**Kick-off: arc welding robot on its own pedestal**

Builders of small welding cells want a six-axis robot arm that arrives complete with pedestal, wire spool, feeder and torch. Their customers are job shops that weld brackets, frames and pipe flanges, and can't spare a week for fitting out. We plan 600 a year.

**Work**
- 4 kg payload at the tool flange; 1.5 m reach to the wrist's centre.
- Typical job: a fillet round an upright DN 250 pipe (273 mm), about 0.95 m in front of the robot and 1 m above the floor, in one pass.
- The wire's tip returns to a taught point within 0.1 mm.
- At least 100°/s on the three main axes and 250°/s on the wrist.
- Two shifts a day, 5 to 45 °C, with spatter and dust; IP40.

**Must fit**
- Torch with a 38 mm hose; its mount has an 88 mm face and six M4 on a 79 mm circle. The hose may be 1.3 m long at most, must not catch on fixtures, and must change without opening a gear case.
- Wire feeder of 6 kg; allow 10 kg for later types.
- Spool ISO 544 S300: 300 across, 103 wide, 50.5 bore, 13 kg full.
- Our control cabinet: 400 V motor power, 24 V, positions by RS-485.
- Floor space 650 mm square; 400 kg at most, for the forklift.
- ISO 10218-1. We also want end stops on the main axes and brakes that can be released by hand.

**Money and means**
Factory cost: 15,000 euros, without welding gear and cabinet. We machine castings and cut gears. We have no hardening furnace and no tooth grinder, and there is no budget for permanent tools for large parts.

## Design

## What the reach and the hose ask for

The arm's worst static case is full reach, level, with the payload. Links of 590 mm and √(723² + 200²) = 750 mm, on a shoulder 160 mm ahead of axis 1, give 1,500 mm. Axis 2 then holds about 480 N m, an estimate until the castings are weighed. The second case is a drive at peak torque, and the third an overrun into a stop.

The hose shapes the rest. At 1.3 m at most, the feeder has to ride on the arm. To stay clear of fixtures, the hose has to run through it, not round it.

## Layout

| Choice | Taken | Alternative | Why it loses |
|---|---|---|---|
| Elbow drive | motor and reducer at the elbow | motor at the shoulder with a push rod | the elbow drive's 7.6 kg costs 7.6 × 9.81 × 0.59 = 44 N m of axis 2's 500; a rod adds pivots and takes space behind the arm |
| Torch hose | through axis 4 and the tool spindle | outside, on a hanger | it swings into fixtures |
| Axis 4 | offset motor, gear pair round a 52 mm bore | bought reducer with a bore for a 38 mm hose | a costly unit; we can cut gears |
| Wrist carrier | one beam on the left | fork | a second beam would reach 116 mm to the right too and shut in the hose |
| Large parts | sand castings | permanent moulds | no tool budget |

The feeder stands behind the elbow, which makes the hose about 1.1 m long. With the upper arm level, it also relieves axis 3 by 6 × 9.81 × 0.265 = 16 N m. The spool hangs beside the shoulder and turns with axis 1, so the wire conduit doesn't wind up.

The foot stands 700 mm above the floor. With the torch pointing down at the pipe, its tip comes about 307 mm above the foot, so the seam lies at 1.0 m.

## Six drives

| Axis | Holds, estimated | Rated / peak, N m | Ratio | Motor speed at full axis speed |
|---|---|---|---|---|
| 1 | – | 500 / 1,250 | 141 | 3,060 rpm at 130°/s |
| 2 | 480 | 500 / 1,250 | 141 | 3,290 rpm at 140°/s |
| 3 | 136 | 250 / 625 | 141 | 3,290 rpm at 140°/s |
| 4 | 16 | 39 / 70 | 15 × 96/20 = 72 | 3,840 rpm at 320°/s |
| 5 | 16 | 24 / 51 | 80 × 44/40 = 88 | 5,570 rpm at 380°/s |
| 6 | – | 5 / 12 | 10 × 44/40 × 63/17 = 41 | 3,130 rpm at 460°/s |

Axes 1 to 3 use bought cycloidal reducers, whose own main bearings carry the joints. Axes 1 and 2 share one size. Their motors give 4.8 N m, for 500/141 = 3.5 before losses; the elbow's gives 2.4, for 1.8.

Axis 5 is a flat strain wave unit with a 21 mm bore. The drive of axis 6 passes through that bore on an 8 mm shaft, turns the corner by a bought mitre pair, and ends in a pinion and a ring gear round the hose.

## Keeping play out of the wire's tip

The axis 4 motor has to stand beside the hose, so a spur mesh lies in the joint. Two jack screws shift the motor to set it. A thin scissor wheel then takes up what is left: four springs of 79 N at 60 mm give 19 N m, more than the 16 that the wrist puts on the axis.

Axis 6 has no such wheel. Its spindle housing swings about a dowel to set the mesh.

Without a furnace, teeth can't be hardened after cutting. The spur gears are therefore hobbed last, in steel bought quenched and tempered to 34 HRC.

## Castings that carry the arm

The lower arm is a hollow ductile iron box with 7 mm walls. If the whole peak torque of axis 2 reached its weakest section, of some 50,000 mm³, bending would be 1,250 N m / 50,000 mm³ = 25 MPa, so stiffness matters more than strength.

From the elbow outward the castings that carry load are A356-T6, because iron there would weigh 2.6 times as much on axis 2. Aluminium outgrows bearing steel, so the axis 4 seats are 0.04 and 0.06 mm tight, which holds for about 50 K of warming. A wave spring takes up the shaft's change in length.

| Pieces | Material | Process | What it asks of the shape |
|---|---|---|---|
| Base | grey iron | sand cast, milled | draft, 2.5 mm stock on machined faces |
| Turning frame, lower arm | ductile iron | sand cast, milled | openings that hold the cores |
| Elbow, wrist and spindle housings, gear cover, upper arm, tilt arm | A356-T6 | sand cast, milled | seats bored in line |
| Hood, covers, connector box | A356 | sand cast, machined | one core each, 4 to 5 mm walls |
| Hollow and cross shafts, spindle, spur gears | 42CrMo4 | turned, ground; gears hobbed | room for the hob to run out |
| Quill, lock nut, retainer, tool flange | C45 | turned | round steps |
| Wrist pulleys | 6061-T6 | toothed bar, turned | no flanges |
| Brackets, plates | DC01, S235, S355 | laser cut, some bent | one sheet thickness each |
| Pedestal | S235 | sawn, cut, welded | spacers machined after welding |
| Buffers, plugs, grommets | NBR | moulded | draft |

Motors, reducers, bearings, seals, belts, mitre gears, connectors and welding gear are bought.

## Stops and brakes

Axes 1 to 5 meet a stop 1 to 3° beyond their range. Axes 2 to 5 have rubber buffers; axis 1 has a 16 mm pin, which bends in a crash at full speed and is then renewed. Axis 6 has to turn through 360° round the pipe, so it gets ±200° and no stop. Each motor has a spring-applied brake, and six buttons on the base release them one by one. A sign above the buttons says to prop the arm first, since it drops when axis 2 or 3 is released.

The buttons take the cabinet's 24 V. To free someone pinned while the cabinet is dead, a battery pack of 24 V and 2 Ah has to come with the robot and hang by the cabinet; it isn't in the model yet. It plugs into the signal socket in place of the cabinet's cable, and could hold all six brakes open for 2 / 2.6 h = 46 minutes. Its charge is checked every month.

## Cables and hoses

Motor power and signals run in separate 12 mm cables up to the elbow. Four of them roll in a carrier round the base's column. Two end at motors 1 and 2; the other two climb the lower arm and plug into the elbow. Slit grommets let finished cables in and out. A board in the rear box reads the resolvers and reports by RS-485.

The hose is open to view along the beam and leaves through a 39 mm acetal bush. The feeder slides 12 mm each way to set its slack.

## Building and servicing

1. Weld the pedestal, then face its four spacers to one plane.
2. Fit the frame with its two drives, screw the base to it from below, and bolt both down.
3. Add the box and the lower arm.
4. Build the elbow on a bench, set its mesh, and screw it on.
5. Slide on the upper arm; add the wrist, belts and covers.
6. Fit torch, feeder and spool.

The cycloidal reducers and the two gear cases have plugs to fill and drain or vent. Reamed 3 mm holes at each joint show its zero.

## Check against the brief

The changes called for below aren't in the model that follows yet. All hold up its release, first those to stops, hand release and hose slack, where people can be hurt.

- **Reach 1.5 m:** met, 1,500 mm.
- **Payload 4 kg:** to be tested; axis 2 has only about 4% in hand at its rated torque. If the castings, once weighed, use that up, it needs a larger reducer.
- **Feeder of 10 kg:** to be tested. The extra 4 kg adds about 16 N m at full reach and uses up most of that margin.
- **Pipe DN 250 in one pass:** met for a pipe short enough for the arm to reach over; even a 320 mm pipe at 940 mm keeps all axes within range. How tall it may stand has still to be worked out.
- **Return within 0.1 mm:** missed, by our estimate, where axis 6 reverses before the point. Its spur mesh alone gives 0.04/31.5 × 59 = 0.075 mm at the contact tip; with the mitre pair we estimate 0.11. With the wrist bent square, the 2 arcmin of axis 4's gearhead can add 0.00058/4.8 × 568 = 0.07 mm. Axis 6 needs a sprung wheel too, in a larger spindle housing, as the present one has no room for wheel or springs; that leaves 0.11 − 0.075 = 0.035 mm. Axis 4's 0.07 would still make that 0.105, so its gearhead needs less play too, and axis 6's gearhead, not counted here, needs a limit. So do the cycloidal reducers: each arcminute of play in axis 1 is 0.00029 × 1,100 = 0.32 mm at the pipe's far side. The return then has to be measured.
- **Speeds:** met, 130°/s and 320°/s at the slowest axes, for 100 and 250.
- **Two shifts:** life to be worked out and tested; the 34 HRC flanks of axis 4 work near their limit.
- **5 to 45 °C:** bearing fits allow for it; to be tested warm.
- **IP40:** met. Open drains of 6.6 mm and a gap of 3.4 mm between cast faces under the frame would admit a 1 mm wire to the base's harness room. So sintered bronze with 0.2 mm pores fills the drains, and base and frame have machined rims 0.6 mm apart; even 0.2 mm off centre, that gap is 0.6 + 0.2 = 0.8 mm at its widest.
- **Hose:** length met, about 1.1 m. It changes without opening a gear case if its end fitting passes the 39 mm bush; to be tested. So is snagging: the hose lies open along the beam, and with the wrist bent its bow stands about 25 mm above it.
- **Torch, spool, cabinet:** met. The torch gets an 88 mm face with six M4 on 79 mm, the spool's 50.5 mm bore a 50 mm axle, and the rear box takes 400 V and 24 V and reports by RS-485.
- **Floor space:** met by the pedestal, 560 mm square, but missed by the slack of the welding supply's hoses, which lies on the floor behind it, where people can trip. It must hang beside the pedestal, inside the 650 mm and clear of the floor and the turning arm, still free to follow the arm; to be tried over the whole range.
- **Mass:** met, 343 kg by estimate, for 400.
- **End stops, hand release:** both fitted. The release has its sign, but still needs its battery pack, which is to be tried on every brake. The stops aren't safe yet: the buffers cushion an overrun, not a crash at full speed, so pin, lugs and buffers have to be worked out and tested to stop the loaded arm from full speed. Assessment to ISO 10218-1 is still to be done.
- **Cost:** not costed. Parts and work at 600 a year have to be summed against the 15,000 euros before release. Sand castings, our own gears round the hose and one reducer size for two axes serve it.

design.py (build123d, millimetres) builds the pieces and their assembly, and ends with product, the parts list, where each made piece names the folder of its shop programs. Its other words: bodies: what moves as one, the first standing still; joins: how the copies of a body hold; joints: a tree, each at 0 in the pose drawn; stops: copies that meet at the end of a range; couples: gears, screws, belts and cables; springs: their two ends; cables: drawn only; order: each copy with the way it comes from, and how far; show: about six seconds of the product at work; stands: false if it is held, hung or bolted down; mounted: what a wall, door or bench holds; carries: the load of its use; yearly: how many are made in a year; spec: the ratings, loads, sizes and flows of such a product; drives: what moves each axis; tools: tool points with their payload; unit: two parts of one bought reducer or screw. Part 1 of 5:

FILE: design.py
"""Six-axis arc welding robot, 4 kg at 1.5 m, with its pedestal, wire spool, feeder and torch.

The pieces of a link are drawn in that link's frame: origin on its joint, X forward, Y to the robot's left, Z up.
A point on a face square to X is (y, z), to Y (x, z), to Z (x, y); a third number rounds that corner.
"""

import math
from dataclasses import dataclass
from functools import cache

from build123d import *


SHOULDER = (160, 453)
LOWER_ARM = 590
ELBOW_RISE = 200
UPPER_ARM = 723
WRIST_LENGTH = 200
PEDESTAL = 700  # height of the robot's foot

POSE = (-17, -22, 40, -52, 69, 90)
RANGES = ((-170, 170), (-90, 150), (-100, 80), (-155, 155), (-135, 135), (-200, 200))
OVERRUN = (1, 3, 2, 1, 1)  # from each end of the ranges of axes 1 to 5 to its stop
SPEEDS = (130, 140, 140, 320, 380, 460)

DRAFT = 1.5
STOCK = 2.5  # on cast faces that are machined
SPOT_FACE = 2
LEAD_IN = 0.5
SEAL_LEAD_IN = 1.2  # DIN 3760
SLIP = 0.04  # what a pilot is smaller than its seat
PRESS = 0.03  # what a pressed shaft is larger than its seat
LIGHT_PRESS = 0.008  # the same in a miniature bearing, k5
BOND = 0.03  # play of a bearing ring that is set in retaining compound
DIAMOND_PRESS, DIAMOND_PLAY = 0.02, 0.02  # what a diamond pin's shank is larger than its hole, p6, and its head smaller, f7
CENTRE = (0, 0)

PITCH = {3: 0.5, 4: 0.7, 5: 0.8, 6: 1, 8: 1.25, 10: 1.5, 12: 1.75, 16: 2}
TAP_DRILL = {3: 2.5, 4: 3.3, 5: 4.2, 6: 5, 8: 6.8, 10: 8.5, 12: 10.2, 16: 14}
CLEARANCE = {3: 3.4, 4: 4.5, 5: 5.5, 6: 6.6, 8: 9, 10: 11, 12: 13.5, 16: 18}
COUNTERBORE = {3: 6, 4: 8, 5: 10, 6: 11, 8: 15, 10: 18, 16: 34}
CAP_HEAD = {3: (5.5, 2.5), 4: (7, 3), 5: (8.5, 4), 6: (10, 5), 8: (13, 6), 10: (16, 8)}  # across, key
BUTTON_HEAD = {3: (5.7, 2), 4: (7.6, 2.5), 5: (9.5, 3), 6: (10.5, 4), 8: (14, 5)}
WASHER = {5: (5.3, 10, 1), 6: (6.4, 12, 1.6), 8: (8.4, 16, 1.6)}  # ISO 7089
DIAMOND_LAND = {5: 1, 6: 1, 8: 1.5}
DRILL_POINT = 140
PLUG, PLUG_PITCH, PLUG_LENGTH, PLUG_THREAD, PLUG_SUNK = 10, 1, 8, 17, 2  # DIN 906; each gear case has two, so that one vents while the other fills or drains
ZERO_MARK = (3, 4)  # across, deep: a reamed hole on each side of a joint; gauge pins in the two stand in line at the axis' zero

BASE = Pos(0, 0, PEDESTAL) * Rot(0, 0, -90)
FRAME = BASE * Rot(0, 0, POSE[0])
LOWER = FRAME * Pos(SHOULDER[0], 0, SHOULDER[1]) * Rot(0, POSE[1], 0)
ELBOW = LOWER * Pos(0, 0, LOWER_ARM) * Rot(0, POSE[2], 0)
UPPER = ELBOW * Pos(0, 0, ELBOW_RISE) * Rot(POSE[3], 0, 0)
TILT = UPPER * Pos(UPPER_ARM, 0, 0) * Rot(0, POSE[4], 0)
TOOL = TILT * Rot(POSE[5], 0, 0)


# ---------------------------------------------------------------- sketches and features

def point(axis, level, spot=CENTRE):
    u, v = spot
    return Vector({"X": (level, u, v), "Y": (u, level, v), "Z": (u, v, level)}[axis[-1]])


def sense(way):
    return -1 if way[0] == "-" else 1


def opposite(way):
    return ("+" if way[0] == "-" else "-") + way[1]


def level_plane(axis, level):
    return {"X": Plane.YZ.offset(level), "Y": Plane.XZ.offset(-level), "Z": Plane.XY.offset(level)}[axis[-1]]


def seat(way, level, spot=CENTRE, turn=0):
    """The place on a face, with its z along the way."""
    return Plane(point(way, level, spot), point(way, 0, (1, 0)), point(way, sense(way))).location * Rot(0, 0, turn)


def aimed(way, level, target, spot):
    """The place on a face, with its x toward the target."""
    return seat(way, level, spot, math.degrees(math.atan2(target[1] - spot[1], target[0] - spot[0])))


def polar(radius, angle, centre=CENTRE):
    return (centre[0] + radius * math.cos(math.radians(angle)), centre[1] + radius * math.sin(math.radians(angle)))


def bolt_circle(across, count, centre=CENTRE, first=0):
    return [polar(across / 2, first + 360 * k / count, centre) for k in range(count)]


def grid(us, vs):
    return [(u, v) for u in us for v in vs]


def oblong(u0, u1, v0, v1, radius=0):
    return [(u0, v0, radius), (u1, v0, radius), (u1, v1, radius), (u0, v1, radius)]


def square(side, radius=0, centre=CENTRE):
    return oblong(centre[0] - side / 2, centre[0] + side / 2, centre[1] - side / 2, centre[1] + side / 2, radius)


def leaning(corners, lean, centre=CENTRE):
    """Corners that are turned about the centre, from v toward u."""
    return [(*polar(c[1], 90 - lean, polar(c[0], -lean, centre)), *c[2:]) for c in corners]


def on_rim(axis, level, radius, angle, centre=CENTRE):
    """The place on a round face, with its z pointing outward."""
    return Plane(point(axis, level, polar(radius, angle, centre)), z_dir=point(axis, 0, polar(1, angle))).location


def stop_angles(k):
    return RANGES[k - 1][0] - OVERRUN[k - 1], RANGES[k - 1][1] + OVERRUN[k - 1]


def both_sides(half):
    """An outline that is symmetric about its u axis."""
    return half + [(c[0], -c[1], *c[2:]) for c in reversed(half)]


def outline(corners):
    """The face inside a polygon with rounded corners."""
    spots, ends, edges = [Vector(c[0], c[1]) for c in corners], [], []
    for k, corner in enumerate(corners):
        here = spots[k]
        back, on = (spots[k - 1] - here).normalized(), (spots[(k + 1) % len(spots)] - here).normalized()
        radius, half = corner[2] if len(corner) > 2 else 0, math.radians(back.get_angle(on)) / 2
        ends.append([here + way * (radius / math.tan(half)) for way in (back, on)])
        if radius:
            crown = here + (back + on).normalized() * (radius / math.sin(half) - radius)
            edges.append(Edge.make_three_point_arc(ends[-1][0], crown, ends[-1][1]))
    edges += [Edge.make_line(a[1], b[0]) for a, b in zip(ends, ends[1:] + ends[:1]) if (a[1] - b[0]).length > 1e-6]
    return Face(Wire.combine(edges, 1e-5)[0])


def circle(across, centre=CENTRE):
    return Face(Wire.make_circle(across / 2)).moved(Location(centre))


def as_face(shape):
    return outline(shape) if isinstance(shape, list) else shape


def pad(axis, start, end, shape, draft=0, edge=0, mode=Mode.ADD):
    """An extrusion from one level to another; it narrows by the draft, and its far edge may be rounded."""
    face, way = level_plane(axis, start) * as_face(shape), point(axis, end - start)
    if face.normal_at().dot(way) < 0:
        face = -face
    solid = Solid.extrude(face, way)
    if draft:
        walls = [f for f in solid.faces() if abs(f.normal_at().dot(way.normalized())) < 0.5]
        solid = solid.draft(walls, Plane(point(axis, start), z_dir=way), draft)
    if edge:
        solid = solid.fillet(edge, solid.faces().sort_by(Axis((0, 0, 0), way))[-1].edges())
    return feature(solid, mode)


def parted(axis, low, parting, high, shape, edge=0, mode=Mode.ADD):
    """An extrusion with draft to both sides of the mould's parting."""
    below, above = (pad(axis, parting, end, shape, DRAFT, edge, Mode.PRIVATE) for end in (low, high))
    return feature(below + above, mode)


def spun(profile, axis="Z", centre=CENTRE, mode=Mode.ADD):
    """A body of revolution; the profile's corners are (radius, level)."""
    solid = Solid.revolve(Plane.XZ * outline(profile), 360, Axis.Z)
    return feature(seat("+" + axis, 0, centre, 0 if axis == "Z" else 200) * solid, mode)


def drill(spots, across, start, end, axis="Z"):
    add([pad(axis, start, end, circle(across, s), mode=Mode.PRIVATE) for s in spots], mode=Mode.SUBTRACT)


def feature(solid, mode):
    if mode != Mode.PRIVATE:
        add(solid, mode=mode)
    return solid


def blend(radius):
    """Rounds the inside corners that the last feature made."""
    fillet(edges(Select.NEW).filter_by(lambda e: e.is_interior), radius)


@dataclass
class Flat:
    """A machined face: all within the shape is taken away, from the level to the rise above it."""
    way: str
    level: float
    shape: object
    rise: float = STOCK + 1

    def solids(self):
        return [pad(self.way, self.level, self.level + sense(self.way) * self.rise, self.shape, mode=Mode.PRIVATE)]


@dataclass
class Bore:
    """A round pocket, cut from the solid or from a cored hole; a fit is H7, or P7 if it is tight, and has a lead-in."""
    way: str
    level: float
    centre: tuple
    across: float
    depth: float
    cored: float = 0
    fit: bool = True
    lead: float = LEAD_IN
    tight: float = 0

    def solids(self):
        r, c = (self.across - self.tight) / 2, self.lead
        mouth = [(r, -c), (r + c, 0)] if self.fit else [(r, 0)]
        return [seat(self.way, self.level, self.centre) * spun([(0, 0), (0, -self.depth), (r, -self.depth), *mouth], mode=Mode.PRIVATE)]


@dataclass
class Holes:
    """A pattern of holes: "drill" through, "sink" with a flat floor, "cone" for a countersunk head, "tap" or "ream"."""
    way: str
    level: float
    spots: list
    across: float
    depth: float
    kind: str = "drill"
    blind: bool = True
    fine: float = 0  # the pitch, if it isn't the coarse one

    @property
    def pitch(self):
        return self.fine or PITCH[self.across]

    @property
    def pilot(self):
        if self.fine:
            return self.across - self.fine
        return TAP_DRILL[self.across] if self.kind == "tap" else round(self.across - 0.2, 1)

    @property
    def pilot_depth(self):
        return self.depth + (2 * self.pitch if self.kind == "tap" else 1)

    def solids(self):
        r = self.across / 2
        profile = [(0, 0), (r, 0), (r - self.depth * (self.kind == "cone"), -self.depth), (0, -self.depth)]
        if self.kind in ("tap", "ream") and self.blind:
            core = self.pilot / 2
            tip = core / math.tan(math.radians(DRILL_POINT / 2))
            profile[3:] = [(core, -self.depth), (core, -self.pilot_depth), (0, -self.pilot_depth - tip)]
        hole = spun(profile, mode=Mode.PRIVATE)
        return [seat(self.way, self.level, s) * hole for s in self.spots]

    def threads(self):
        floor = self.level - sense(self.way) * self.depth
        return [{"male": False, "d": self.across, "pitch": self.pitch, "from": list(point(self.way, self.level, s)), "to": list(point(self.way, floor, s))} for s in self.spots if self.kind == "tap"]


@dataclass
class Screws:
    """A screwed joint: the heads lie toward the way, one grip beyond the joint's face."""
    way: str
    face: float
    spots: list
    size: int
    length: int
    grip: float
    standard: str = "ISO4762"

    @property
    def head(self):
        return self.face + sense(self.way) * self.grip

    def tapped(self, through=0):
        depth = through or math.ceil(self.length - self.grip + 1.5 * PITCH[self.size])
        return Holes(self.way, self.face, self.spots, self.size, depth, "tap", not through)

    def clear(self, beyond=0):
        return Holes(opposite(self.way), self.face, self.spots, CLEARANCE[self.size], self.grip + beyond)

    def clear_from_head(self):
        return Holes(self.way, self.head, self.spots, CLEARANCE[self.size], self.grip)

    def sunk(self, depth):
        return Holes(self.way, self.head + sense(self.way) * depth, self.spots, COUNTERBORE[self.size], depth, "sink")

    @property
    def washer_seat(self):
        return self.head - sense(self.way) * WASHER[self.size][2]

    def spot_faced(self, across):
        return Holes(self.way, self.washer_seat + sense(self.way) * SPOT_FACE, self.spots, across, SPOT_FACE, "sink")

    def places(self):
        return [seat(self.way, self.head, s) for s in self.spots]


def machine(cuts):
    if cuts:
        add([solid for cut in cuts for solid in cut.solids()], mode=Mode.SUBTRACT)


def threads(cuts):
    return [t for cut in cuts if isinstance(cut, Holes) for t in cut.threads()]


def oil_way(place, length):
    r = (PLUG - PLUG_PITCH) / 2
    add(place * spun([(0, 3), (PLUG / 2, 3), (PLUG / 2, -PLUG_THREAD), (r, -PLUG_THREAD), (r, -length), (0, -length - 0.6 * r)], mode=Mode.PRIVATE), mode=Mode.SUBTRACT)


def zero_marks(places):
    r, depth = ZERO_MARK[0] / 2, ZERO_MARK[1]
    add([p * spun([(0, 2), (r, 2), (r, -depth), (0, -depth)], mode=Mode.PRIVATE) for p in places], mode=Mode.SUBTRACT)


@dataclass
class Turned:
    """A turned piece along z from the start; outside and inside are steps (diameter, up to z). Its edges are chamfered."""
    start: float
    outside: list
    inside: list = ()
    edge: float = LEAD_IN
    cones: list = ()  # (z, drop in radius, length), in place of the outer chamfer at that z

    @property
    def end(self):
        return self.outside[-1][1]

    def contour(self, inner=False):
        steps, out = (self.inside, -1) if inner else (self.outside, 1)
        corners, z, cones = [], self.start, {c[0]: c[1:] for c in self.cones if not inner}
        for k, (across, to) in enumerate(steps):
            r = across / 2
            drops = [out * (r - steps[j][0] / 2) if 0 <= j < len(steps) else r for j in (k - 1, k + 1)]
            a, b = (min(self.edge, drop / 2, (to - z) / 3) if drop > 0.3 else 0 for drop in drops)
            (a, rise), (b, fall) = cones.get(z, (a, a)) if a else (0, 0), cones.get(to, (b, b)) if b else (0, 0)
            corners += [(r - out * a, z), (r, z + rise)] if a else [(r, z)]
            corners += [(r, to - fall), (r - out * b, to)] if b else [(r, to)]
            z = to
        return corners or [(0, self.start), (0, self.end)]

    def profile(self):
        return self.contour() + self.contour(True)[::-1]


# ---------------------------------------------------------------- sizes of the bought drives

@dataclass(frozen=True)
class Motor:
    side: int
    length: int
    flange: int
    pilot: int
    circle: int
    screw: int
    shaft: int
    shaft_length: int
    key: int
    cap: int = 0  # length of the end cap over the resolver
    terminal: int = 0  # how far the terminal box reaches from the axis
    play: float = 0  # of the spigot in its seat, where the motor is shifted to set its gear's backlash

    def screws(self, way, face, centre, length):
        return Screws(way, face, bolt_circle(self.circle, 4, centre, 45), self.screw, length, self.flange)

    @property
    def o_ring(self):
        return self.pilot + math.ceil(self.play)

    def o_ring_seat(self, way, face, centre):
        return Bore(way, face, centre, self.o_ring + 4, CORD_SEAT, self.pilot - 2 * STOCK, False)


@dataclass(frozen=True)
class Reducer:
    flange: int
    body: int
    circle: int
    screw: int
    grip: float
    spigot: int
    height: int  # of the output face over the flange's seat
    output: int
    output_circle: int
    output_screw: int
    motor: Motor

    def seats(self, way, face, centre, wall):
        """The bores for its case and for its motor's spigot, in line from one side, and the seat of the motor's O-ring."""
        motor_face, pilot = face - sense(way) * MOTOR_GAP, self.motor.pilot
        return [Bore(way, face, centre, self.body, self.spigot + 2, self.body - 2 * STOCK),
                Bore(way, motor_face + sense(way) * wall, centre, pilot, wall + STOCK + 0.5, pilot - 2 * STOCK),
                self.motor.o_ring_seat(opposite(way), motor_face, centre)]

    def case_screws(self, way, face, centre, length):
        return Screws(way, face, bolt_circle(self.circle, 16, centre, 11.25), self.screw, length, self.grip)

    def output_screws(self, way, face, centre, length, grip):
        return Screws(way, face, bolt_circle(self.output_circle, 8, centre, 22.5), self.output_screw, length, grip)

    def dowel_spot(self, centre=CENTRE):
        return polar(self.output_circle / 2, 0, centre)

    def output_seats(self, way, face, centre):
        """The pilot of its output, the seat of the O-ring that keeps the oil from the screws, and the dowel's hole."""
        return [Bore(way, face + sense(way) * OUTPUT_PILOT, centre, self.output, OUTPUT_PILOT),
                Bore(way, face, centre, OUTPUT_RING[0] + 2 * OUTPUT_RING[1], OUTPUT_RING_SEAT, fit=False),
                Holes(way, face, [self.dowel_spot(centre)], OUTPUT_DOWEL[0], OUTPUT_DOWEL[1] / 2, "ream")]


LARGE_MOTOR = Motor(100, 197, 12, 95, 115, 8, 19, 40, 6, 39, 112)  # IEC 60072 flange FF115
ELBOW_MOTOR = Motor(80, 170, 10, 70, 90, 6, 16, 35, 5, 32, 78)
ROLL_MOTOR = Motor(60, 146, 8, 50, 70, 5, 14, 39, 5, play=0.6)  # with its planetary head
LARGE_REDUCER = Reducer(160, 134, 148, 6, 14, 22, 46, 118, 88, 10, LARGE_MOTOR)
ELBOW_REDUCER = Reducer(134, 110, 122, 5, 8.5, 36, 20, 94, 70, 8, ELBOW_MOTOR)
REDUCER_FLANGE = 14
REDUCER_RATIO = 141
MOTOR_GAP = 76  # from a reducer's seat to its motor's
OUTPUT_PILOT = 4  # depth
OUTPUT_RING, OUTPUT_RING_SEAT, OUTPUT_DOWEL = (50, 2), 1.5, (8, 16)
CORD, CORD_SEAT = 1.5, 1.2  # of the O-ring under a motor's flange


# ---------------------------------------------------------------- base

FOOT, FOOT_HEIGHT, FOOT_RELIEF, FOOT_PITCH = 344, 28, 5, 300
FOOT_CORNER = [(112, FOOT / 2), (118, FOOT / 2 + 2), (FOOT / 2 + 2, FOOT / 2 + 2, 24), (FOOT / 2 + 2, 118), (FOOT / 2, 112)]
DRUM, DRUM_HEIGHT, DRUM_WALL, DRUM_FLOOR = 334, 186, 12, 26
DRUM_RIM, RIM_GAP = 323, 0.6  # the frame's skirt runs round the drum's machined rim, too close for a 1 mm wire
GUTTER, HAUNCH = (96, 132), (22, 14)  # the floor rises to the column and to the drum; between these haunches lies the harness' carrier
AXIS_1_SEAT = 164
AXIS_1_OUTPUT = AXIS_1_SEAT - LARGE_REDUCER.height
COLUMN_TOP = AXIS_1_OUTPUT + OUTPUT_PILOT
NECK_FACE, STOP_LUG = -212, 177
FOOT_SPOTS = grid((-FOOT_PITCH / 2, FOOT_PITCH / 2), (-FOOT_PITCH / 2, FOOT_PITCH / 2))
FOOT_SEAT = FOOT_HEIGHT - SPOT_FACE
FOOT_BOLTS = Screws("+Z", 0, FOOT_SPOTS, 16, 60, FOOT_SEAT + 3, "ISO4017")
GUIDE, GUIDE_DEPTH, GUIDE_SPOTS = 22, 8, FOOT_SPOTS[::3]  # sleeves round two of the bolts locate the foot
OUTPUT_1 = LARGE_REDUCER.output_screws("-Z", AXIS_1_OUTPUT, CENTRE, 30, 14)
BOX_WALL, BOX_RIM = 5, 7
BOX_SCREWS = Screws("-X", NECK_FACE, grid((-128, 128), (40, 138)), 5, 14, BOX_RIM, "ISO7380")
BASE_DRAINS = Holes("-Z", FOOT_RELIEF, bolt_circle(240, 4), 6.6, DRUM_FLOOR - FOOT_RELIEF)  # they also take the mill's fixture bolts
DRAIN_FILTER = (BASE_DRAINS.across, 8)  # across, long
CLAMP_HEIGHT, ANCHOR_RADIUS, ANCHOR_ANGLE = 30, 113, 135  # a split bracket holds each end of the carrier; at the zero of axis 1 one is over the other
CARRIER, CARRIER_BRACKET, BRACKET_SPOTS, BRACKET_SUNK = 43, (52, 50, 26), grid((-19.5, 19.5), (12.5,)), 7  # a half bracket is so wide, long and high


def bracket_plan(grow=0):
    u, v = (size / 2 + grow for size in CARRIER_BRACKET[:2])
    return oblong(-u, u, -v, v, 3 + grow)


def on_track(corners, angle=ANCHOR_ANGLE):
    """Places that are given outward from the carrier's circle and along it."""
    return leaning([(ANCHOR_RADIUS + c[0], *c[1:]) for c in corners], -angle)


def bracket_screws(way, face):
    return Screws(way, face, on_track(BRACKET_SPOTS), 6, 55, 2 * CARRIER_BRACKET[2] - BRACKET_SUNK)


ANCHOR_SCREWS = bracket_screws("+Z", DRUM_FLOOR)
ANCHOR_THREAD = Holes("-Z", FOOT_RELIEF, ANCHOR_SCREWS.spots, ANCHOR_SCREWS.size, BASE_DRAINS.depth, "tap", False)
SLIDE_SEAT, SLIDE_SHEET, SLIDE_LUGS = 131, 3, (114, 232)  # the carrier's upper run glides on a plate, which lies on two lugs of the drum
SLIDE_SCREWS = Screws("+Z", SLIDE_SEAT, [spot for angle in SLIDE_LUGS for spot in on_track(grid((30,), (-10, 10)), angle)], 5, 12, SLIDE_SHEET, "ISO7380")
LUG_T = 1.7  # palm of an earth lug
BASE_EARTH = Screws("-X", NECK_FACE, [(-40, 148)], 5, 10, LUG_T)
DRAIN_LEVEL, DRAIN_SPOT = 109.5, (-52, 0)  # the oil of axis 1 runs across the column's roof and down a post to a plug under the foot, between the spacers
BASE_OIL_WAYS = [(seat("-Z", FOOT_RELIEF, DRAIN_SPOT), DRAIN_LEVEL - FOOT_RELIEF - 1), (on_rim("Z", DRAIN_LEVEL, 68.4, 180), 58)]
BASE_MARKS = [on_rim("Z", 160, 164.5, 90)]
BASE_CUTS = [
    Flat("-Z", 0, square(FOOT + 130)),
    FOOT_BOLTS.clear(),
    *[Bore("-Z", 0, spot, GUIDE, GUIDE_DEPTH + 0.5) for spot in GUIDE_SPOTS],
    OUTPUT_1.sunk(3),
    Flat("+Z", COLUMN_TOP, circle(170)),
    *LARGE_REDUCER.output_seats("+Z", AXIS_1_OUTPUT, CENTRE),
    Holes("+Z", AXIS_1_OUTPUT - OUTPUT_RING_SEAT, [(-17, 0)], 8, 6),  # down to the oil's drain
    OUTPUT_1.clear(),
    Holes("+Z", FOOT_HEIGHT, FOOT_SPOTS, COUNTERBORE[16], FOOT_HEIGHT - FOOT_SEAT, "sink"),
    Flat("-X", NECK_FACE, oblong(-200, 200, -60, 240)),
    BOX_SCREWS.tapped(15),
    BASE_EARTH.tapped(13),
]


@cache
def base_skin():
    with BuildPart() as skin:
        pad("Z", FOOT_RELIEF, FOOT_HEIGHT, [c for lean in range(0, 360, 90) for c in leaning(FOOT_CORNER, lean)], DRAFT, 2)
        for x, y in FOOT_SPOTS:
            pad("Z", FOOT_RELIEF, -STOCK, square(78, 21, (x * 0.88, y * 0.88)), 5)
        spun([(0, FOOT_HEIGHT), (DRUM / 2 + 2, FOOT_HEIGHT), (DRUM / 2, FOOT_HEIGHT + 2.5, 6), (DRUM / 2 - 3, DRUM_HEIGHT), (0, DRUM_HEIGHT)])
        pad("Z", FOOT_RELIEF, 140, oblong(NECK_FACE + 4, -100, -110, 110), DRAFT, 6)  # neck for the harness
        blend(2)
        pad("Z", FOOT_RELIEF, 172, oblong(NECK_FACE - 9, NECK_FACE + 14, -140, 140, 4), 1, 0.9)
        pad("X", NECK_FACE - STOCK, NECK_FACE - 20, square(400), mode=Mode.SUBTRACT)
        pad("Z", 136, STOP_LUG, oblong(NECK_FACE + 6, -160, -22, 22), DRAFT, 3)  # stop lug of axis 1
        pad("Z", FOOT_HEIGHT - 3, 105, oblong(-35, 35, 154, 170, 5), DRAFT, 1)  # land of the rating plate
        pad("Z", FOOT_HEIGHT + 1, FOOT_HEIGHT - 13, square(11, 2, (FOOT / 2 + 2, -101)), 3, mode=Mode.SUBTRACT)  # notch in the front edge
    return skin.part


@cache
def base_rooms():
    """The trough for the harness loop and the hollow of the column."""
    inner = DRUM / 2 - DRUM_WALL - 3
    with BuildPart() as rooms:
        floor = [(70.5, DRUM_FLOOR + HAUNCH[0], 12), (GUTTER[0], DRUM_FLOOR, 12), (GUTTER[1], DRUM_FLOOR, 12), (inner - 2, DRUM_FLOOR + HAUNCH[1], 6)]
        spun([(0, COLUMN_TOP + STOCK), (68, COLUMN_TOP + STOCK), *floor, (inner + 2, 200), (0, 200)])
        pad("Z", DRUM_FLOOR, DRUM_FLOOR + HAUNCH[0], on_track(bracket_plan(2)), -5)  # seat of the carrier's bracket
        for angle in SLIDE_LUGS:
            pad("Z", SLIDE_SEAT, SLIDE_SEAT - 18, on_track(oblong(23, 48, -17, 17, 5), angle), 3, mode=Mode.SUBTRACT)
        spun([(0, -5), (60, -5), (57, OUTPUT_1.head - SPOT_FACE, 3), (0, OUTPUT_1.head - SPOT_FACE)])
        pad("X", -62, -4, circle(21, (0, DRAIN_LEVEL)), mode=Mode.SUBTRACT)  # rib and post round the oil's drain
        pad("Z", FOOT_RELIEF, DRAIN_LEVEL, oblong(DRAIN_SPOT[0] - 15, DRAIN_SPOT[0] + 10, -10, 10, 9.5), mode=Mode.SUBTRACT)
    return rooms.part


@cache
def base_passage():
    return pad("X", NECK_FACE - 20, -105, oblong(-96, 96, DRUM_FLOOR + 2, 130, 8), mode=Mode.PRIVATE)


def make_base():
    with BuildPart() as base:
        add(base_skin())
        add([base_rooms(), base_passage()], mode=Mode.SUBTRACT)
        machine([BASE_DRAINS, ANCHOR_THREAD, SLIDE_SCREWS.tapped(), *BASE_CUTS])
        spun(oblong(DRUM_RIM / 2, DRUM / 2 + 3, STOP_LUG + 0.5, DRUM_HEIGHT + 1), mode=Mode.SUBTRACT)  # rim within the frame's skirt
        for place, length in BASE_OIL_WAYS:
            oil_way(place, length)
        zero_marks(BASE_MARKS)
    return base.part


# ---------------------------------------------------------------- turning frame

DISC, SKIRT, DECK = 352, 180, 228
BARREL, BARREL_RIGHT, BARREL_LEFT = 184, -62, 28
MOTOR_1_SEAT = AXIS_1_SEAT + MOTOR_GAP
MOTOR_2_SEAT = BARREL_RIGHT + MOTOR_GAP
MOTOR_WALL = 22
WINDOW = oblong(-36, 28, 290, 386, 10)
STOP_PIN_SPOT, STOP_PIN, STOP_BOSS = (185, 0), 16, 204
SHELF, LIFTING_EYE = 255, (151, 559)
HOOD = (-70, 30, -226, -104)
HARNESS_WELL, MOTOR_WELL, WELL, WELL_SEAT = (-20, -134), (-125, 0), 36, 222
HANGER, HANGER_ANGLE = 190, 225  # bosses under the disc, for the bracket at the carrier's moving end and for a clamp on the arm's two cables
HANGER_SCREWS = [bracket_screws("-Z", HANGER), Screws("-Z", HANGER, [polar(ANCHOR_RADIUS, HANGER_ANGLE)], 6, CLAMP_HEIGHT + 10, CLAMP_HEIGHT)]
ARM_LUG, BUFFER = (20, 34), (40, 42, 18)  # a stop lug of the lower arm and the buffer round it: across, along the radius, high
LUG_2_LEAN, LUG_2_ASIDE, LUG_2_RADIUS = 180 - stop_angles(2)[1], -10, 110
CHEEK_FRONT, CHEEK_SIDE, CHEEK_INNER = SHOULDER[0] - LUG_2_ASIDE - BUFFER[0] / 2, -100, -82
HORN = leaning([(LUG_2_ASIDE - BUFFER[0] / 2, LUG_2_RADIUS + v, 3) for v in (-25, 25)], LUG_2_LEAN + stop_angles(2)[0], SHOULDER)  # rear stop of axis 2
WING_X, WING_END = -36, 140
CASE_1 = LARGE_REDUCER.case_screws("-Z", AXIS_1_SEAT, CENTRE, 25)
CASE_2 = LARGE_REDUCER.case_screws("-Y", BARREL_RIGHT, SHOULDER, 25)
MOTOR_1 = LARGE_MOTOR.screws("+Z", MOTOR_1_SEAT, CENTRE, 25)
MOTOR_2 = LARGE_MOTOR.screws("+Y", MOTOR_2_SEAT, SHOULDER, 25)
HOOD_SCREWS = Screws("+Z", SHELF, grid((HOOD[0] - 6, HOOD[1] + 6), (-208, -124)), 5, 16, 7)
SPOOL_SHEET = 8
SPOOL_BRACKET_SCREWS = Screws("+Y", WING_END, grid((WING_X,), (262, 320)), 8, 20, SPOOL_SHEET)
OIL_PLUG_2 = on_rim("Y", -24, BARREL / 2, 58, SHOULDER)
OIL_DRAIN_2 = on_rim("Y", -22, BARREL / 2 - 2, -60, SHOULDER)  # reached through the window
OIL_PLUG_1 = Plane((-70, 0, MOTOR_1_SEAT + STOCK), z_dir=point("Y", 0, polar(1, 105))).location
OIL_WAYS = ((OIL_PLUG_1, 40), (OIL_PLUG_2, 30), (OIL_DRAIN_2, 28))
FRAME_MARKS = [on_rim("Z", 201, 194, 90), on_rim("Y", -45, BARREL / 2 + 2, 180, SHOULDER)]
TOOLING_HOLES = Holes("+Z", DECK - 3, [(-120, -70), (-66, 122), (40, 125)], 8, 13, "tap", False)  # for the mill's fixture
FRAME_CUTS = [
    Flat("-Z", AXIS_1_SEAT, circle(250)),
    *LARGE_REDUCER.seats("-Z", AXIS_1_SEAT, CENTRE, MOTOR_WALL),
    CASE_1.tapped(),
    Holes("-Z", STOP_BOSS, [STOP_PIN_SPOT], STOP_PIN, 26, "ream"),
    *[screw.tapped() for screw in HANGER_SCREWS],
    Flat("+Z", MOTOR_1_SEAT, square(LARGE_MOTOR.side + 2, 5.2)),
    MOTOR_1.tapped(),
    HOOD_SCREWS.tapped(),
    *[Bore("+Z", DECK, spot, WELL + 10, DECK - WELL_SEAT, WELL - 2 * STOCK, False) for spot in (HARNESS_WELL, MOTOR_WELL)],
    *[Bore("+Z", WELL_SEAT, spot, WELL, 11, WELL - 2 * STOCK, False) for spot in (HARNESS_WELL, MOTOR_WELL)],
    Flat("-Y", BARREL_RIGHT, circle(LARGE_REDUCER.flange + 6, SHOULDER)),
    *LARGE_REDUCER.seats("-Y", BARREL_RIGHT, SHOULDER, MOTOR_WALL),
    CASE_2.tapped(),
    Flat("+Y", MOTOR_2_SEAT, circle(142, SHOULDER)),
    MOTOR_2.tapped(),
    Flat("+Y", WING_END, oblong(WING_X - 25, WING_X + 25, 240, 355, 11)),
    SPOOL_BRACKET_SCREWS.tapped(),
]


@cache
def frame_skin():
    r = BARREL / 2
    with BuildPart() as tower:
        pad("Y", BARREL_RIGHT, 72, [(250.5, 440), (228, 272, 30), (170, 204), (120, 204), (120, 218), (-45, 218), (-45, 336, 10), (55, 366), (90, 440)])
        pad("X", -60, 260, [(BARREL_RIGHT, 190), (72, 190), (72, 372, 30), (BARREL_LEFT - 4, 434), (BARREL_LEFT - 4, 450), (BARREL_RIGHT, 450)], mode=Mode.INTERSECT)
        corner = [Plane.XY.offset(z) * outline([(x + 20, 32), (x + 20, 90), (x - 38, 90)]) for x, z in ((155, 190), (227, 272), (250, 440))]
        loft(corner, ruled=True, mode=Mode.SUBTRACT)  # bevel down the front left edge
        fillet([e for e in tower.edges() if 215 < e.center().Z < 430 and e.center().X > 150 and abs(e.tangent_at(0.5).Y) < 0.9 and e.center().Y < -60], 7)
    with BuildPart() as skin:
        spun([(0, AXIS_1_SEAT - STOCK), (84, AXIS_1_SEAT - STOCK), (84, SKIRT), (DISC / 2, SKIRT, 2), (DISC / 2 - 6, 222, 9), (0, DECK + 4)])
        add(tower.part)
        blend(3)
        spun([(0, BARREL_RIGHT - STOCK), (r - 11, BARREL_RIGHT - STOCK), (r - 10, BARREL_RIGHT), (r - 1, BARREL_RIGHT, 2), (r + 0.5, 0), (r, BARREL_LEFT, 3), (0, BARREL_LEFT)], "Y", SHOULDER)
        pad("Z", 216, 368, [(CHEEK_FRONT + 16, -52), (CHEEK_FRONT, -78, 10), (CHEEK_FRONT, CHEEK_SIDE, 5), (-45, CHEEK_SIDE, 6), (-45, -52)], edge=4)  # cheek, the forward stop of axis 2
        pad("Y", CHEEK_SIDE, CHEEK_INNER, [(HORN[0][0], 360), *HORN, (-30, 360)])
        pad("Y", 60, WING_END + STOCK, oblong(WING_X - 11, WING_X + 11, 214, 338, 5), DRAFT)  # wing for the spool bracket
        parted("Y", -7, 0, 7, [(88, 500), (122, 583, 24), (180, 583, 24), (234, 500)], 3)  # lifting eye
        blend(5)
        spun([(0, STOP_BOSS), (21, STOP_BOSS, 3), (19, 238, 15), (0, 238)], "Z", STOP_PIN_SPOT)
        pad("Z", SHELF, 214, oblong(HOOD[0] - 14, HOOD[1] + 14, HOOD[2], -95, 10), 4, 5)
        pad("Y", 165, 194, oblong(-32, 12, 186, 216, 3), 4, 1)  # pad of the zero mark
        add(on_rim("Z", 207, DISC / 2 - 8, 66) * pad("Z", 0, 7, circle(20), 15, 1, Mode.PRIVATE))  # round boss on the rim
        pad("X", SHOULDER[0] + r - 4, SHOULDER[0] + r + 2, oblong(-54, -38, SHOULDER[1] - 7, SHOULDER[1] + 7, 2), 10)  # small pad on the front of the barrel
        pad("Y", -1, 1, [(230.8, 285), (229, 271.6, 31), (197, 234), (194, 240), (226, 285)])  # seam of the mould, from the window down to the stop's boss
    return skin.part


@cache
def frame_rooms():
    cored, pilot = LARGE_REDUCER.body / 2 - STOCK, LARGE_MOTOR.pilot / 2 - STOCK
    with BuildPart() as rooms:
        pad("Y", -50, 52, [(40, DECK), (150, DECK, 6), (216, 278, 20), (228, 368, 6), (40, 368)])
        pad("X", 150, 275, WINDOW)
        pad("Z", DECK, 356, [(40, CHEEK_INNER), (76, CHEEK_INNER), (88, -88), (138, -88, 6), (146, -45), (40, -45)])
        pad("Z", DECK, 460, oblong(-75, 62, CHEEK_INNER, 62, 6))  # well of motor 1
        pad("Y", -70, 70, circle(BARREL - 4, SHOULDER), mode=Mode.SUBTRACT)
        pad("Z", DECK - 1, MOTOR_1_SEAT + STOCK, circle(160), mode=Mode.SUBTRACT)
        for axis, centre, start in (("Z", CENTRE, AXIS_1_SEAT), ("Y", SHOULDER, BARREL_RIGHT)):
            wall = start + MOTOR_GAP - MOTOR_WALL
            spun([(0, start - 8), (cored, start - 8), (cored, wall, 4), (pilot, wall), (pilot, wall + 26), (0, wall + 26)], axis, centre)
        spun([(0, MOTOR_2_SEAT + STOCK), (76, MOTOR_2_SEAT + STOCK, 3), (78, 80), (0, 80)], "Y", SHOULDER)
        rim = DRUM_RIM / 2 + RIM_GAP - STOCK
        spun([(84, 170), (rim, 170), (rim, 192), (rim - 0.6, 212, 3), (84, 215, 5)])  # under the disc
        for boss in (on_track(bracket_plan()), circle(30, HANGER_SCREWS[1].spots[0])):
            pad("Z", HANGER, 216, boss, -3, mode=Mode.SUBTRACT)
        for spot in (HARNESS_WELL, MOTOR_WELL):
            pad("Z", 205, 240, circle(WELL - 2 * STOCK, spot))
        pad("Z", 224, SHELF + 5, oblong(HOOD[0] + 4, HOOD[1] - 4, HOOD[2] + 10, HOOD[3] - 4, 8))
        pad("Y", -12, 12, circle(24, LIFTING_EYE))
    return rooms.part


@cache
def frame_blank():
    with BuildPart() as blank:
        add(frame_skin())
        pad("Z", 220, MOTOR_1_SEAT + STOCK, circle(160))  # pad of motor 1
    return blank.part


def make_turning_frame():
    with BuildPart() as frame:
        add(frame_blank())
        add(frame_rooms(), mode=Mode.SUBTRACT)
        machine([TOOLING_HOLES, *FRAME_CUTS])
        spun(oblong(DRUM_RIM / 2 - 4, DRUM_RIM / 2 + RIM_GAP, SKIRT - 1, DRUM_HEIGHT + 4), mode=Mode.SUBTRACT)  # the skirt's rim round the drum
        for place, length in OIL_WAYS:
            oil_way(place, length)
        zero_marks(FRAME_MARKS)
    return frame.part


COVER_WALL = 4
HOOD_SLOPE = ((HOOD[1], 272), (-14, 330))
HOOD_OUTLET = point("Y", 0, (HOOD_SLOPE[1][1] - HOOD_SLOPE[0][1], HOOD_SLOPE[0][0] - HOOD_SLOPE[1][0])).normalized()
HOOD_PORT = Plane((15, -154, 291.8), (0, 1, 0), HOOD_OUTLET).location  # as wide as the wells, so that the plugs of the arm's cables pass it, the larger one first
PORT = 16
HOOD_CUTS = [Flat("-Z", SHELF, oblong(-140, 100, -280, -50)), HOOD_SCREWS.clear()]
HOOD_SIDE = seat("-Y", HOOD[2], (-22, SHELF - STOCK)) * Rot(-2, 0, 0) * Pos(0, 19.5)
HOOD_PLATE, HOOD_SHEET = oblong(-36, 36, -15, 15, 3), 1.5  # over a spare port
HOOD_PLATE_SCREWS = Screws("+Z", 0, grid((-30, 30), (-9, 9)), 4, 6, HOOD_SHEET, "ISO7380")
HOOD_SIDE_CUTS = [Holes("+Z", 1, [CENTRE], PORT, COVER_WALL + 2), Holes("+Z", 1, HOOD_PLATE_SCREWS.spots, HOOD_PLATE_SCREWS.size, COVER_WALL + 2, "tap", False)]


def hood_body(inset, floor):
    x0, x1, y0, y1 = HOOD
    with BuildPart() as body:
        pad("Z", floor, 340, oblong(x0 + inset, x1 - inset, y0 + inset, y1 - inset, 10 - inset), 2)
        (xa, za), (xb, zb) = HOOD_SLOPE
        shift = inset / HOOD_OUTLET.X
        pad("Y", y0 - 5, y1 + 5, [(x0 - 5, floor), (2 * xa - xb - shift, floor - 50), (2 * xa - xb - shift, 2 * za - zb), (xb - shift, zb), (x0 - 5, zb)], mode=Mode.INTERSECT)
        pad("X", x0 - 5, x1 + 5, [(y0 - 5, floor), (y1 + 5, floor), (y1 + 5, 327 - inset), (-165, 314 - inset, 60), (y0 - 5, 290 - inset)], mode=Mode.INTERSECT)
    return body.part


@cache
def hood_skin():
    with BuildPart() as skin:
        add(hood_body(0, SHELF - STOCK))
        for x, y in HOOD_SCREWS.spots:
            pad("Z", SHELF - STOCK, HOOD_SCREWS.head, oblong(x - 8 - 4 * (x > 0), x + 8 + 4 * (x < 0), y - 8, y + 8, 6), 3)
    return skin.part


@cache
def hood_room():
    return hood_body(COVER_WALL, SHELF - STOCK - 2)


def make_cable_hood():
    with BuildPart() as hood:
        add(hood_skin())
        add(hood_room(), mode=Mode.SUBTRACT)
        machine(HOOD_CUTS)
        with Locations(HOOD_PORT):
            Cylinder(WELL / 2, 12, mode=Mode.SUBTRACT)
        add([HOOD_SIDE * solid for cut in HOOD_SIDE_CUTS for solid in cut.solids()], mode=Mode.SUBTRACT)
    return hood.part


def make_hood_plate():
    with BuildPart() as plate:
        pad("Z", 0, HOOD_SHEET, HOOD_PLATE)
        machine([HOOD_PLATE_SCREWS.clear()])
    return plate.part


# ---------------------------------------------------------------- lower arm

ARM_PARTING = -134
ELBOW_SPOT = (0, LOWER_ARM)

AXIS_2_OUTPUT = BARREL_RIGHT - LARGE_REDUCER.height
AXIS_3_SEAT = -106
AXIS_3_OUTPUT = AXIS_3_SEAT - ELBOW_REDUCER.height
SHOULDER_HUB, ELBOW_HUB = 144, 140
# Along the arm: half its width, its outer and its inner face.
ARM_ROWS = [(10, 68, -160, -106), (70, 66, -162, -105), (130, 64, -163, -104), (200, 62, -165, -104), (270, 60, -166, -105), (340, 58, -168, -107),
            (410, 57, -169, -110), (470, 57, -169, -116), (520, 60, -167, -123), (575, 65, -163, -125)]
ARM_WALL = 7
ARM_EYES, EYE, EYE_PLUG_DEPTH = [(-103, 240), (-108, 420)], (50, 76), 9  # core holes in the inner face
DAMPER_SPOT, DAMPER, DAMPER_SEAT, DAMPER_HEIGHT = (-140, 422), 58, 60, 14  # guards the front of the arm; the axes stop on the buffers of its two lugs
CLAMP_SPOTS, CLAMP_SEAT = [(0, 182), (0, 480)], -173
DRESS_BOSSES = grid((-36, 36), (250, 380))
LUG_3_LEAN, LUG_3_RADIUS = 162, 102
BUFFER_WASHER = (8.4, 24, 2)  # ISO 7093
BUFFER_SCREWS = [Screws("+Y", end, leaning([spot], lean, centre), 8, 16, BUFFER_WASHER[2], "ISO7380")
                 for end, spot, lean, centre in ((CHEEK_INNER, (LUG_2_ASIDE, LUG_2_RADIUS), LUG_2_LEAN, CENTRE), (-88, (0, LUG_3_RADIUS), LUG_3_LEAN, ELBOW_SPOT))]
LUG_ENDS = [seat("-Y", screw.face, screw.spots[0], -lean) for screw, lean in zip(BUFFER_SCREWS, (LUG_2_LEAN, LUG_3_LEAN))]
LOWER_ARM_MARKS = [on_rim("Y", -120, 71.6, 180), on_rim("Y", -145, 69.7, 180, ELBOW_SPOT)]
OUTPUT_2 = LARGE_REDUCER.output_screws("-Y", AXIS_2_OUTPUT, CENTRE, 35, 19)
OUTPUT_3 = ELBOW_REDUCER.output_screws("-Y", AXIS_3_OUTPUT, ELBOW_SPOT, 30, 17)
DAMPER_SLEEVE, DAMPER_WASHER, DAMPER_FLOOR = (6.4, 10, 5), (6.4, 18, 1.6), 5.8
DAMPER_SCREW = Screws("+X", DAMPER_SEAT, [DAMPER_SPOT], 6, 16, DAMPER_SLEEVE[2] + DAMPER_WASHER[2], "ISO7380")
CLAMP_SCREWS = Screws("-Y", CLAMP_SEAT, CLAMP_SPOTS, 6, 40, CLAMP_HEIGHT)
HUB_RECESS = 7
HUB_HOLES = [Holes("-Y", s.head - SPOT_FACE, [spot], 8, s.grip + SPOT_FACE - HUB_RECESS, "tap", False) for s, spot in ((OUTPUT_2, CENTRE), (OUTPUT_3, ELBOW_SPOT))]  # for the mill's fixture


def eye(z, grow=0):
    half, long = EYE[0] / 2 + grow, EYE[1] / 2 + grow
    return oblong(-half, half, z - long, z + long, half - 1)


LOWER_ARM_CUTS = [
    Flat("+Y", AXIS_2_OUTPUT + OUTPUT_PILOT, circle(SHOULDER_HUB + 10)),
    *LARGE_REDUCER.output_seats("+Y", AXIS_2_OUTPUT, CENTRE),
    OUTPUT_2.clear(3),
    OUTPUT_2.sunk(3),
    Flat("+Y", AXIS_3_OUTPUT + OUTPUT_PILOT, circle(ELBOW_HUB + 10, ELBOW_SPOT)),
    *ELBOW_REDUCER.output_seats("+Y", AXIS_3_OUTPUT, ELBOW_SPOT),
    OUTPUT_3.clear(3),
    OUTPUT_3.sunk(3),
    *[Flat("+Y", y - 15, eye(z), 15) for y, z in ARM_EYES],
    *[screw.tapped() for screw in BUFFER_SCREWS],
    CLAMP_SCREWS.tapped(18),
    Holes("-Y", CLAMP_SEAT, DRESS_BOSSES, 8, 18, "tap", False),
    Flat("+X", DAMPER_SEAT, square(DAMPER + 30, 11, DAMPER_SPOT)),
    DAMPER_SCREW.tapped(13),
]


def lug_outline(grow):
    u, v = (size / 2 + grow for size in ARM_LUG)
    return oblong(-u, u, -v, v, 5 + grow)


def arm_loft(rows, wall=0):
    sections = []
    for z, half, outer, inner in rows:
        w, r = half - wall, 10 - wall * 0.7
        side = [(w - 1.2, outer + wall, r), (w, ARM_PARTING), (w - 1.2, inner - wall, min(r, (inner - wall - ARM_PARTING) * 0.8))]
        sections.append(Plane.XY.offset(z) * outline(side + [(-c[0], *c[1:]) for c in reversed(side)]).outer_wire())
    return Solid.make_loft(sections)


@cache
def lower_arm_skin():
    with BuildPart() as skin:
        add(arm_loft(ARM_ROWS))
        for across, spot, inner, outer in ((SHOULDER_HUB, CENTRE, AXIS_2_OUTPUT, -158), (ELBOW_HUB, ELBOW_SPOT, AXIS_3_OUTPUT, -168)):
            face = inner + OUTPUT_PILOT + STOCK
            spun([(0, outer), (across / 2 - 1, outer, 7), (across / 2, ARM_PARTING), (across / 2 - 1, face), (16, face), (15, inner - HUB_RECESS, 3), (0, inner - HUB_RECESS)], "Y", spot)
        pad("X", -90, 90, [(-137, -90), (-141, -5, 60), (-166, 62), (-180, 62), (-180, -90)], mode=Mode.SUBTRACT)  # the hub thins toward its end
        add(LUG_ENDS[0] * pad("Z", 0, 34, lug_outline(0), -DRAFT, mode=Mode.PRIVATE))  # stop lug of axis 2
        blend(3)
        add(LUG_ENDS[1] * pad("Z", BUFFER[2], 42, lug_outline(3), -DRAFT, mode=Mode.PRIVATE))  # that of axis 3, on its plinth
        add(LUG_ENDS[1] * pad("Z", 0, BUFFER[2], lug_outline(0), -DRAFT, mode=Mode.PRIVATE))
        for spot in CLAMP_SPOTS:
            pad("Y", -161, CLAMP_SEAT, oblong(-26, 26, spot[1] - 17, spot[1] + 17, 6), 5)
            blend(3)
        for spot in DRESS_BOSSES:
            pad("Y", -162, CLAMP_SEAT, circle(22, spot), 8, 1.5)
            blend(3)
        pad("X", 52, DAMPER_SEAT + STOCK, square(DAMPER - 6, 6, DAMPER_SPOT))
    return skin.part


@cache
def lower_arm_dishes():
    with BuildPart() as dishes:
        for screws, spot, r in ((OUTPUT_2, CENTRE, 57), (OUTPUT_3, ELBOW_SPOT, 52)):
            spun([(0, screws.head - SPOT_FACE), (r, screws.head - SPOT_FACE, 3), (r + 4, -180), (0, -180)], "Y", spot)
    return dishes.part


@cache
def lower_arm_room():
    with BuildPart() as room:
        add(arm_loft([(78, *ARM_ROWS[1][1:]), *ARM_ROWS[2:8], (512, 59, -167, -122)], ARM_WALL))
        for _, z in ARM_EYES:
            pad("Y", ARM_PARTING, -80, eye(z, -STOCK))
    return room.part


def make_lower_arm():
    with BuildPart() as arm:
        add(lower_arm_skin())
        add([lower_arm_dishes(), lower_arm_room()], mode=Mode.SUBTRACT)
        machine(HUB_HOLES + LOWER_ARM_CUTS)
        zero_marks(LOWER_ARM_MARKS)
    return arm.part


# ---------------------------------------------------------------- elbow

AXIS_4 = (0, ELBOW_RISE)
ROLL_MODULE, ROLL_PINION, ROLL_WHEEL = 1.5, 20, 96
ROLL_LINE = -53  # from axis 4 to its motor
ROLL_SPOT = polar(ROLL_MODULE * (ROLL_PINION + ROLL_WHEEL) / 2, ROLL_LINE, AXIS_4)
MOTOR_3_SEAT, MOTOR_3_WALL = AXIS_3_SEAT + MOTOR_GAP, 18
ELBOW_SIDE, ELBOW_FRONT = -78, 110
NOSE, MOTOR_4_SEAT, GEAR_FLOOR, GEAR_JOINT, GEAR_FRONT = 55, 92, 105, 130, 161
REAR_BEARING, REAR_BEARING_AT, REAR_SEAL, REAR_SEAL_AT = (60, 78, 10), 68, (60, 72, 8), 58
# A wave spring presses the rear bearing's inner ring, which slides on the shaft, with 880 N; 30 K of warmth change that by 35 N
WAVE_SPRING, WAVES, WAVE_SPRING_FREE, WAVE_SPRING_FITTED = (60.5, 68, 1), 6, 2.6, 2
SHIM = (60.2, 68, 0.5)  # peeled from 1.2 to give the spring its fitted height
SHIM_AT = REAR_BEARING_AT + REAR_BEARING[2]
REAR_GRIP, FRONT_GRIP = 0.04, 0.06  # what the seats are smaller than the outer rings; aluminium outgrows that only 50 K over the room's warmth
FRONT_BEARING, FRONT_BEARING_AT, FRONT_SEAL = (100, 125, 13), 135, (100, 120, 10)
GEAR_CASE = [(ELBOW_SIDE, 88, 20), (ELBOW_SIDE, 168, 4), (-98, 178, 10), (-98, 298, 98), (52, 298, 45), (112, 145, 25), (92, 88, 20)]
MOTOR_BAY = [(-100, -50, 22), (55, -50, 20), (90, 22, 30), (90, 172, 10), (-62, 172, 18), (-100, 104, 40)]
CASE_3 = ELBOW_REDUCER.case_screws("-Y", AXIS_3_SEAT, CENTRE, 20)
MOTOR_3 = ELBOW_MOTOR.screws("+Y", MOTOR_3_SEAT, CENTRE, 20)
MOTOR_4 = ROLL_MOTOR.screws("-X", MOTOR_4_SEAT, ROLL_SPOT, 20)
# Two jack screws make a V for the spigot of motor 4: they set the mesh and take the teeth's thrust
JACK_SCREW, JACK_LEVEL, JACK_WAYS = (6, 16), MOTOR_4_SEAT + 7, ((-90, 42.5), (-19.3, 51.4))
JACK_HOLES = [(on_rim("X", JACK_LEVEL, wall, angle, ROLL_SPOT), wall - ROLL_MOTOR.pilot / 2) for angle, wall in JACK_WAYS]
GEAR_ROOM = 154  # milled to its floor
ROLL_PIN, ROLL_PIN_RADIUS, ROLL_LUG_LINE = (10, 20), 58, 145  # a hardened pin in the wheel of axis 4 meets a buffer round a lug on that floor
ROLL_LUG, ROLL_BUFFER = (8, 14, 10.5), 13  # along the radius, across it, high; the buffer along the radius
ROLL_LUG_HALF = 180 - stop_angles(4)[1] - math.degrees(math.asin(ROLL_PIN[0] / 2 / ROLL_PIN_RADIUS))
STRIKERS = [leaning(oblong(u0, u1, v0, v1, 3), LUG_3_LEAN - stop)  # they meet the buffer of axis 3
            for (u0, u1, v0, v1), stop in zip(((BUFFER[0] / 2, 40, 50, 120), (-42, -BUFFER[0] / 2, 80, 111)), stop_angles(3))]
GEAR_COVER_SCREWS = Screws("+X", GEAR_JOINT, [(-38, 278), (48, 272), (-85, 218), (-87, 196), (-60, 112), (8, 102), (92, 140)], 8, 30, 14)
GEAR_DOWELS, GEAR_DOWEL, GEAR_DOWEL_SUNK = [(0, 287), (-28, 102)], (6, 16), 10  # a round dowel and a diamond pin
ELBOW_COVER_SCREWS = Screws("+Y", MOTOR_3_SEAT, [(-107, -10), (-107, 80), (20, 179), (80.5, -13.5)], 5, 16, 7)
FEEDER_SHEET = 8
FEEDER_BRACKET_SCREWS = Screws("-Y", ELBOW_SIDE, grid((-42, 0), (87, 112)), 8, 20, FEEDER_SHEET)
LOOP_SHEET = 6
LOOP_BRACKET_SCREWS = Screws("+X", ELBOW_FRONT, grid((-67.5,), (56, 76)), 6, 16, LOOP_SHEET)
BAY_FLOOR, ELBOW_PORT = ELBOW_SIDE + 14, (65, 92)
PLUG_SHEET, PLUG_STRAP, PLUG_FACE = 3, (42, 82), 57
ARM_SOCKET_HOLES = [((62, 68), 32), ((20, 78), 20)]  # place and thread, for power and for signals
PLUG_BRACKET_SCREWS = Screws("+Y", MOTOR_3_SEAT, grid((54, 70), (17,)), 5, 12, PLUG_SHEET)
WRIST_SOCKETS = [Holes("+X", ELBOW_FRONT, [(-45, z)], across, 25, "tap", False, 1.5) for z, across in ((52, 20), (76, 16))]  # power and signals
SWITCH_PORT = Holes("-X", -65.8, [(-52, 110)], 12, 11, "tap", False, 1.5)  # for the gland of the collision switch's lead
ELBOW_OIL_WAYS = ([(on_rim("Y", -60, ELBOW_REDUCER.flange / 2, angle), 18) for angle in (270, 200)]  # axis 3, then the grease of axis 4
                  + [(seat("-X", MOTOR_4_SEAT, polar(62, angle, AXIS_4)), 18) for angle in (90, 195)])
ELBOW_MARKS = [on_rim("Y", -92, 67.3, 180)]
SADDLE = (44, 163, 174)  # under the nose, for the cover's seal: its side, bottom and top


def roll_lug(grow=0):
    u, v = (size / 2 + grow for size in ROLL_LUG[:2])
    return leaning(oblong(ROLL_PIN_RADIUS - u, ROLL_PIN_RADIUS + u, -v, v, 2 + grow), -ROLL_LUG_LINE, AXIS_4)


ELBOW_CUTS = [
    Flat("+Y", MOTOR_3_SEAT, [(-135, -90), (100, -90), (100, 60, 11), (NOSE - 5, 70), (NOSE - 5, 210), (-135, 210)]),
    MOTOR_3.tapped(),
    ELBOW_COVER_SCREWS.tapped(11),
    PLUG_BRACKET_SCREWS.tapped(),
    Flat("-Y", AXIS_3_SEAT, circle(146)),
    *ELBOW_REDUCER.seats("-Y", AXIS_3_SEAT, CENTRE, MOTOR_3_WALL),
    CASE_3.tapped(),
    FEEDER_BRACKET_SCREWS.tapped(15),
    Bore("-Y", ELBOW_SIDE, ELBOW_PORT, WELL, 16, fit=False),
    Flat("+X", GEAR_JOINT, oblong(-170, 180, 20, 370)),
    Flat("+X", GEAR_FLOOR + ROLL_LUG[2], roll_lug(5)),
    Flat("+X", GEAR_FLOOR, circle(GEAR_ROOM, AXIS_4).make_holes([outline(roll_lug()).outer_wire()]), GEAR_JOINT - GEAR_FLOOR),
    Bore("+X", GEAR_FLOOR, AXIS_4, REAR_BEARING[1], GEAR_FLOOR - REAR_BEARING_AT, 66, tight=REAR_GRIP),
    Bore("+X", REAR_BEARING_AT, AXIS_4, REAR_SEAL[1], REAR_BEARING_AT - REAR_SEAL_AT, 66, lead=SEAL_LEAD_IN),
    Bore("+X", GEAR_JOINT, ROLL_SPOT, ROLL_MOTOR.pilot + ROLL_MOTOR.play, GEAR_JOINT - MOTOR_4_SEAT + 4, 44, False),
    GEAR_COVER_SCREWS.tapped(),
    Holes("+X", GEAR_JOINT, GEAR_DOWELS, GEAR_DOWEL[0], GEAR_DOWEL_SUNK, "ream"),
    LOOP_BRACKET_SCREWS.tapped(),
    Flat("-X", MOTOR_4_SEAT, square(ROLL_MOTOR.side + 4, 9, ROLL_SPOT)),
    ROLL_MOTOR.o_ring_seat("-X", MOTOR_4_SEAT, ROLL_SPOT),
    Holes("-X", MOTOR_4_SEAT, MOTOR_4.spots, MOTOR_4.size, GEAR_FLOOR + 2 - MOTOR_4_SEAT, "tap"),
]


@cache
def elbow_skin():
    back = MOTOR_3_SEAT + STOCK
    with BuildPart() as skin:
        pad("X", GEAR_JOINT + STOCK, MOTOR_4_SEAT, GEAR_CASE, edge=3)
        pad("X", MOTOR_4_SEAT, MOTOR_4_SEAT - STOCK, square(ROLL_MOTOR.side + 2, 8, ROLL_SPOT))
        spun([(0, NOSE), (44, NOSE, 4), (45.5, MOTOR_4_SEAT + 1), (0, MOTOR_4_SEAT + 1)], "X", AXIS_4)
        pad("X", NOSE, MOTOR_4_SEAT + 1, oblong(MOTOR_3_SEAT - 4, *SADDLE, 2))
        pad("Y", MOTOR_3_SEAT, MOTOR_3_SEAT - 10, MOTOR_BAY, DRAFT, 3)
        pad("Y", MOTOR_3_SEAT, back, [(-100, -50, 22), (55, -50, 20), (84, 12, 30), (84, 44), (48, 64), (48, 172), (-62, 172, 18), (-100, 104, 40)])
        for spot in ELBOW_COVER_SCREWS.spots:
            pad("Y", back, MOTOR_3_SEAT - 10, circle(20, spot), 3)
        pad("Y", MOTOR_3_SEAT - 2, ELBOW_SIDE, [(-66, -8), (-66, 140, 16), (60, 166), (ELBOW_FRONT, 166), (ELBOW_FRONT, 36, 14), (46, -46)], DRAFT, 4)
        pad("X", ELBOW_FRONT - 8, ELBOW_FRONT, oblong(ELBOW_SIDE + 1, MOTOR_3_SEAT - 1, 38, 95, 3))  # land of the loop's bracket and the wrist's sockets
        spun([(0, AXIS_3_SEAT - STOCK), (67, AXIS_3_SEAT - STOCK), (68.5, back), (0, back)], "Y")
        pad("Y", ELBOW_SIDE + 2, -104, oblong(17, 41, 72, 108, 5), DRAFT, 2)  # lug beside the harness port
        for striker in STRIKERS:
            pad("Y", AXIS_3_SEAT + 4, MOTOR_3_SEAT, striker, -1)
    return skin.part


@cache
def elbow_rooms():
    cored, pilot, wall = ELBOW_REDUCER.body / 2 - STOCK, ELBOW_MOTOR.pilot / 2 - STOCK, MOTOR_3_SEAT - MOTOR_3_WALL
    gears = GEAR_ROOM / 2 - STOCK
    with BuildPart() as rooms:
        pad("Y", MOTOR_3_SEAT + 8, BAY_FLOOR, [(-56, 48, 5), (-56, 130, 10), (44, 142, 8), (86, 142, 8), (86, 30, 5), (68, 30, 5), (46, 58, 40), (0, 76, 60)], edge=3)
        pad("Y", BAY_FLOOR + 3, BAY_FLOOR - 5, circle(WELL + 5, ELBOW_PORT), 2)  # for the grommet's lip
        spun([(0, AXIS_3_SEAT - 8), (cored, AXIS_3_SEAT - 8), (cored, wall, 3), (pilot, wall), (pilot, wall + 26), (0, wall + 26)], "Y")
        spun([(0, NOSE - 8), (33, NOSE - 8), (33, GEAR_FLOOR + STOCK), (gears - 0.5, GEAR_FLOOR + STOCK, 3), (gears, GEAR_JOINT + 8), (0, GEAR_JOINT + 8)], "X", AXIS_4)
        pad("X", MOTOR_4_SEAT - 8, GEAR_JOINT + 8, circle(44, ROLL_SPOT))
        pad("X", GEAR_FLOOR, GEAR_FLOOR + ROLL_LUG[2] + STOCK, roll_lug(STOCK + 0.5), 2, mode=Mode.SUBTRACT)
    return rooms.part
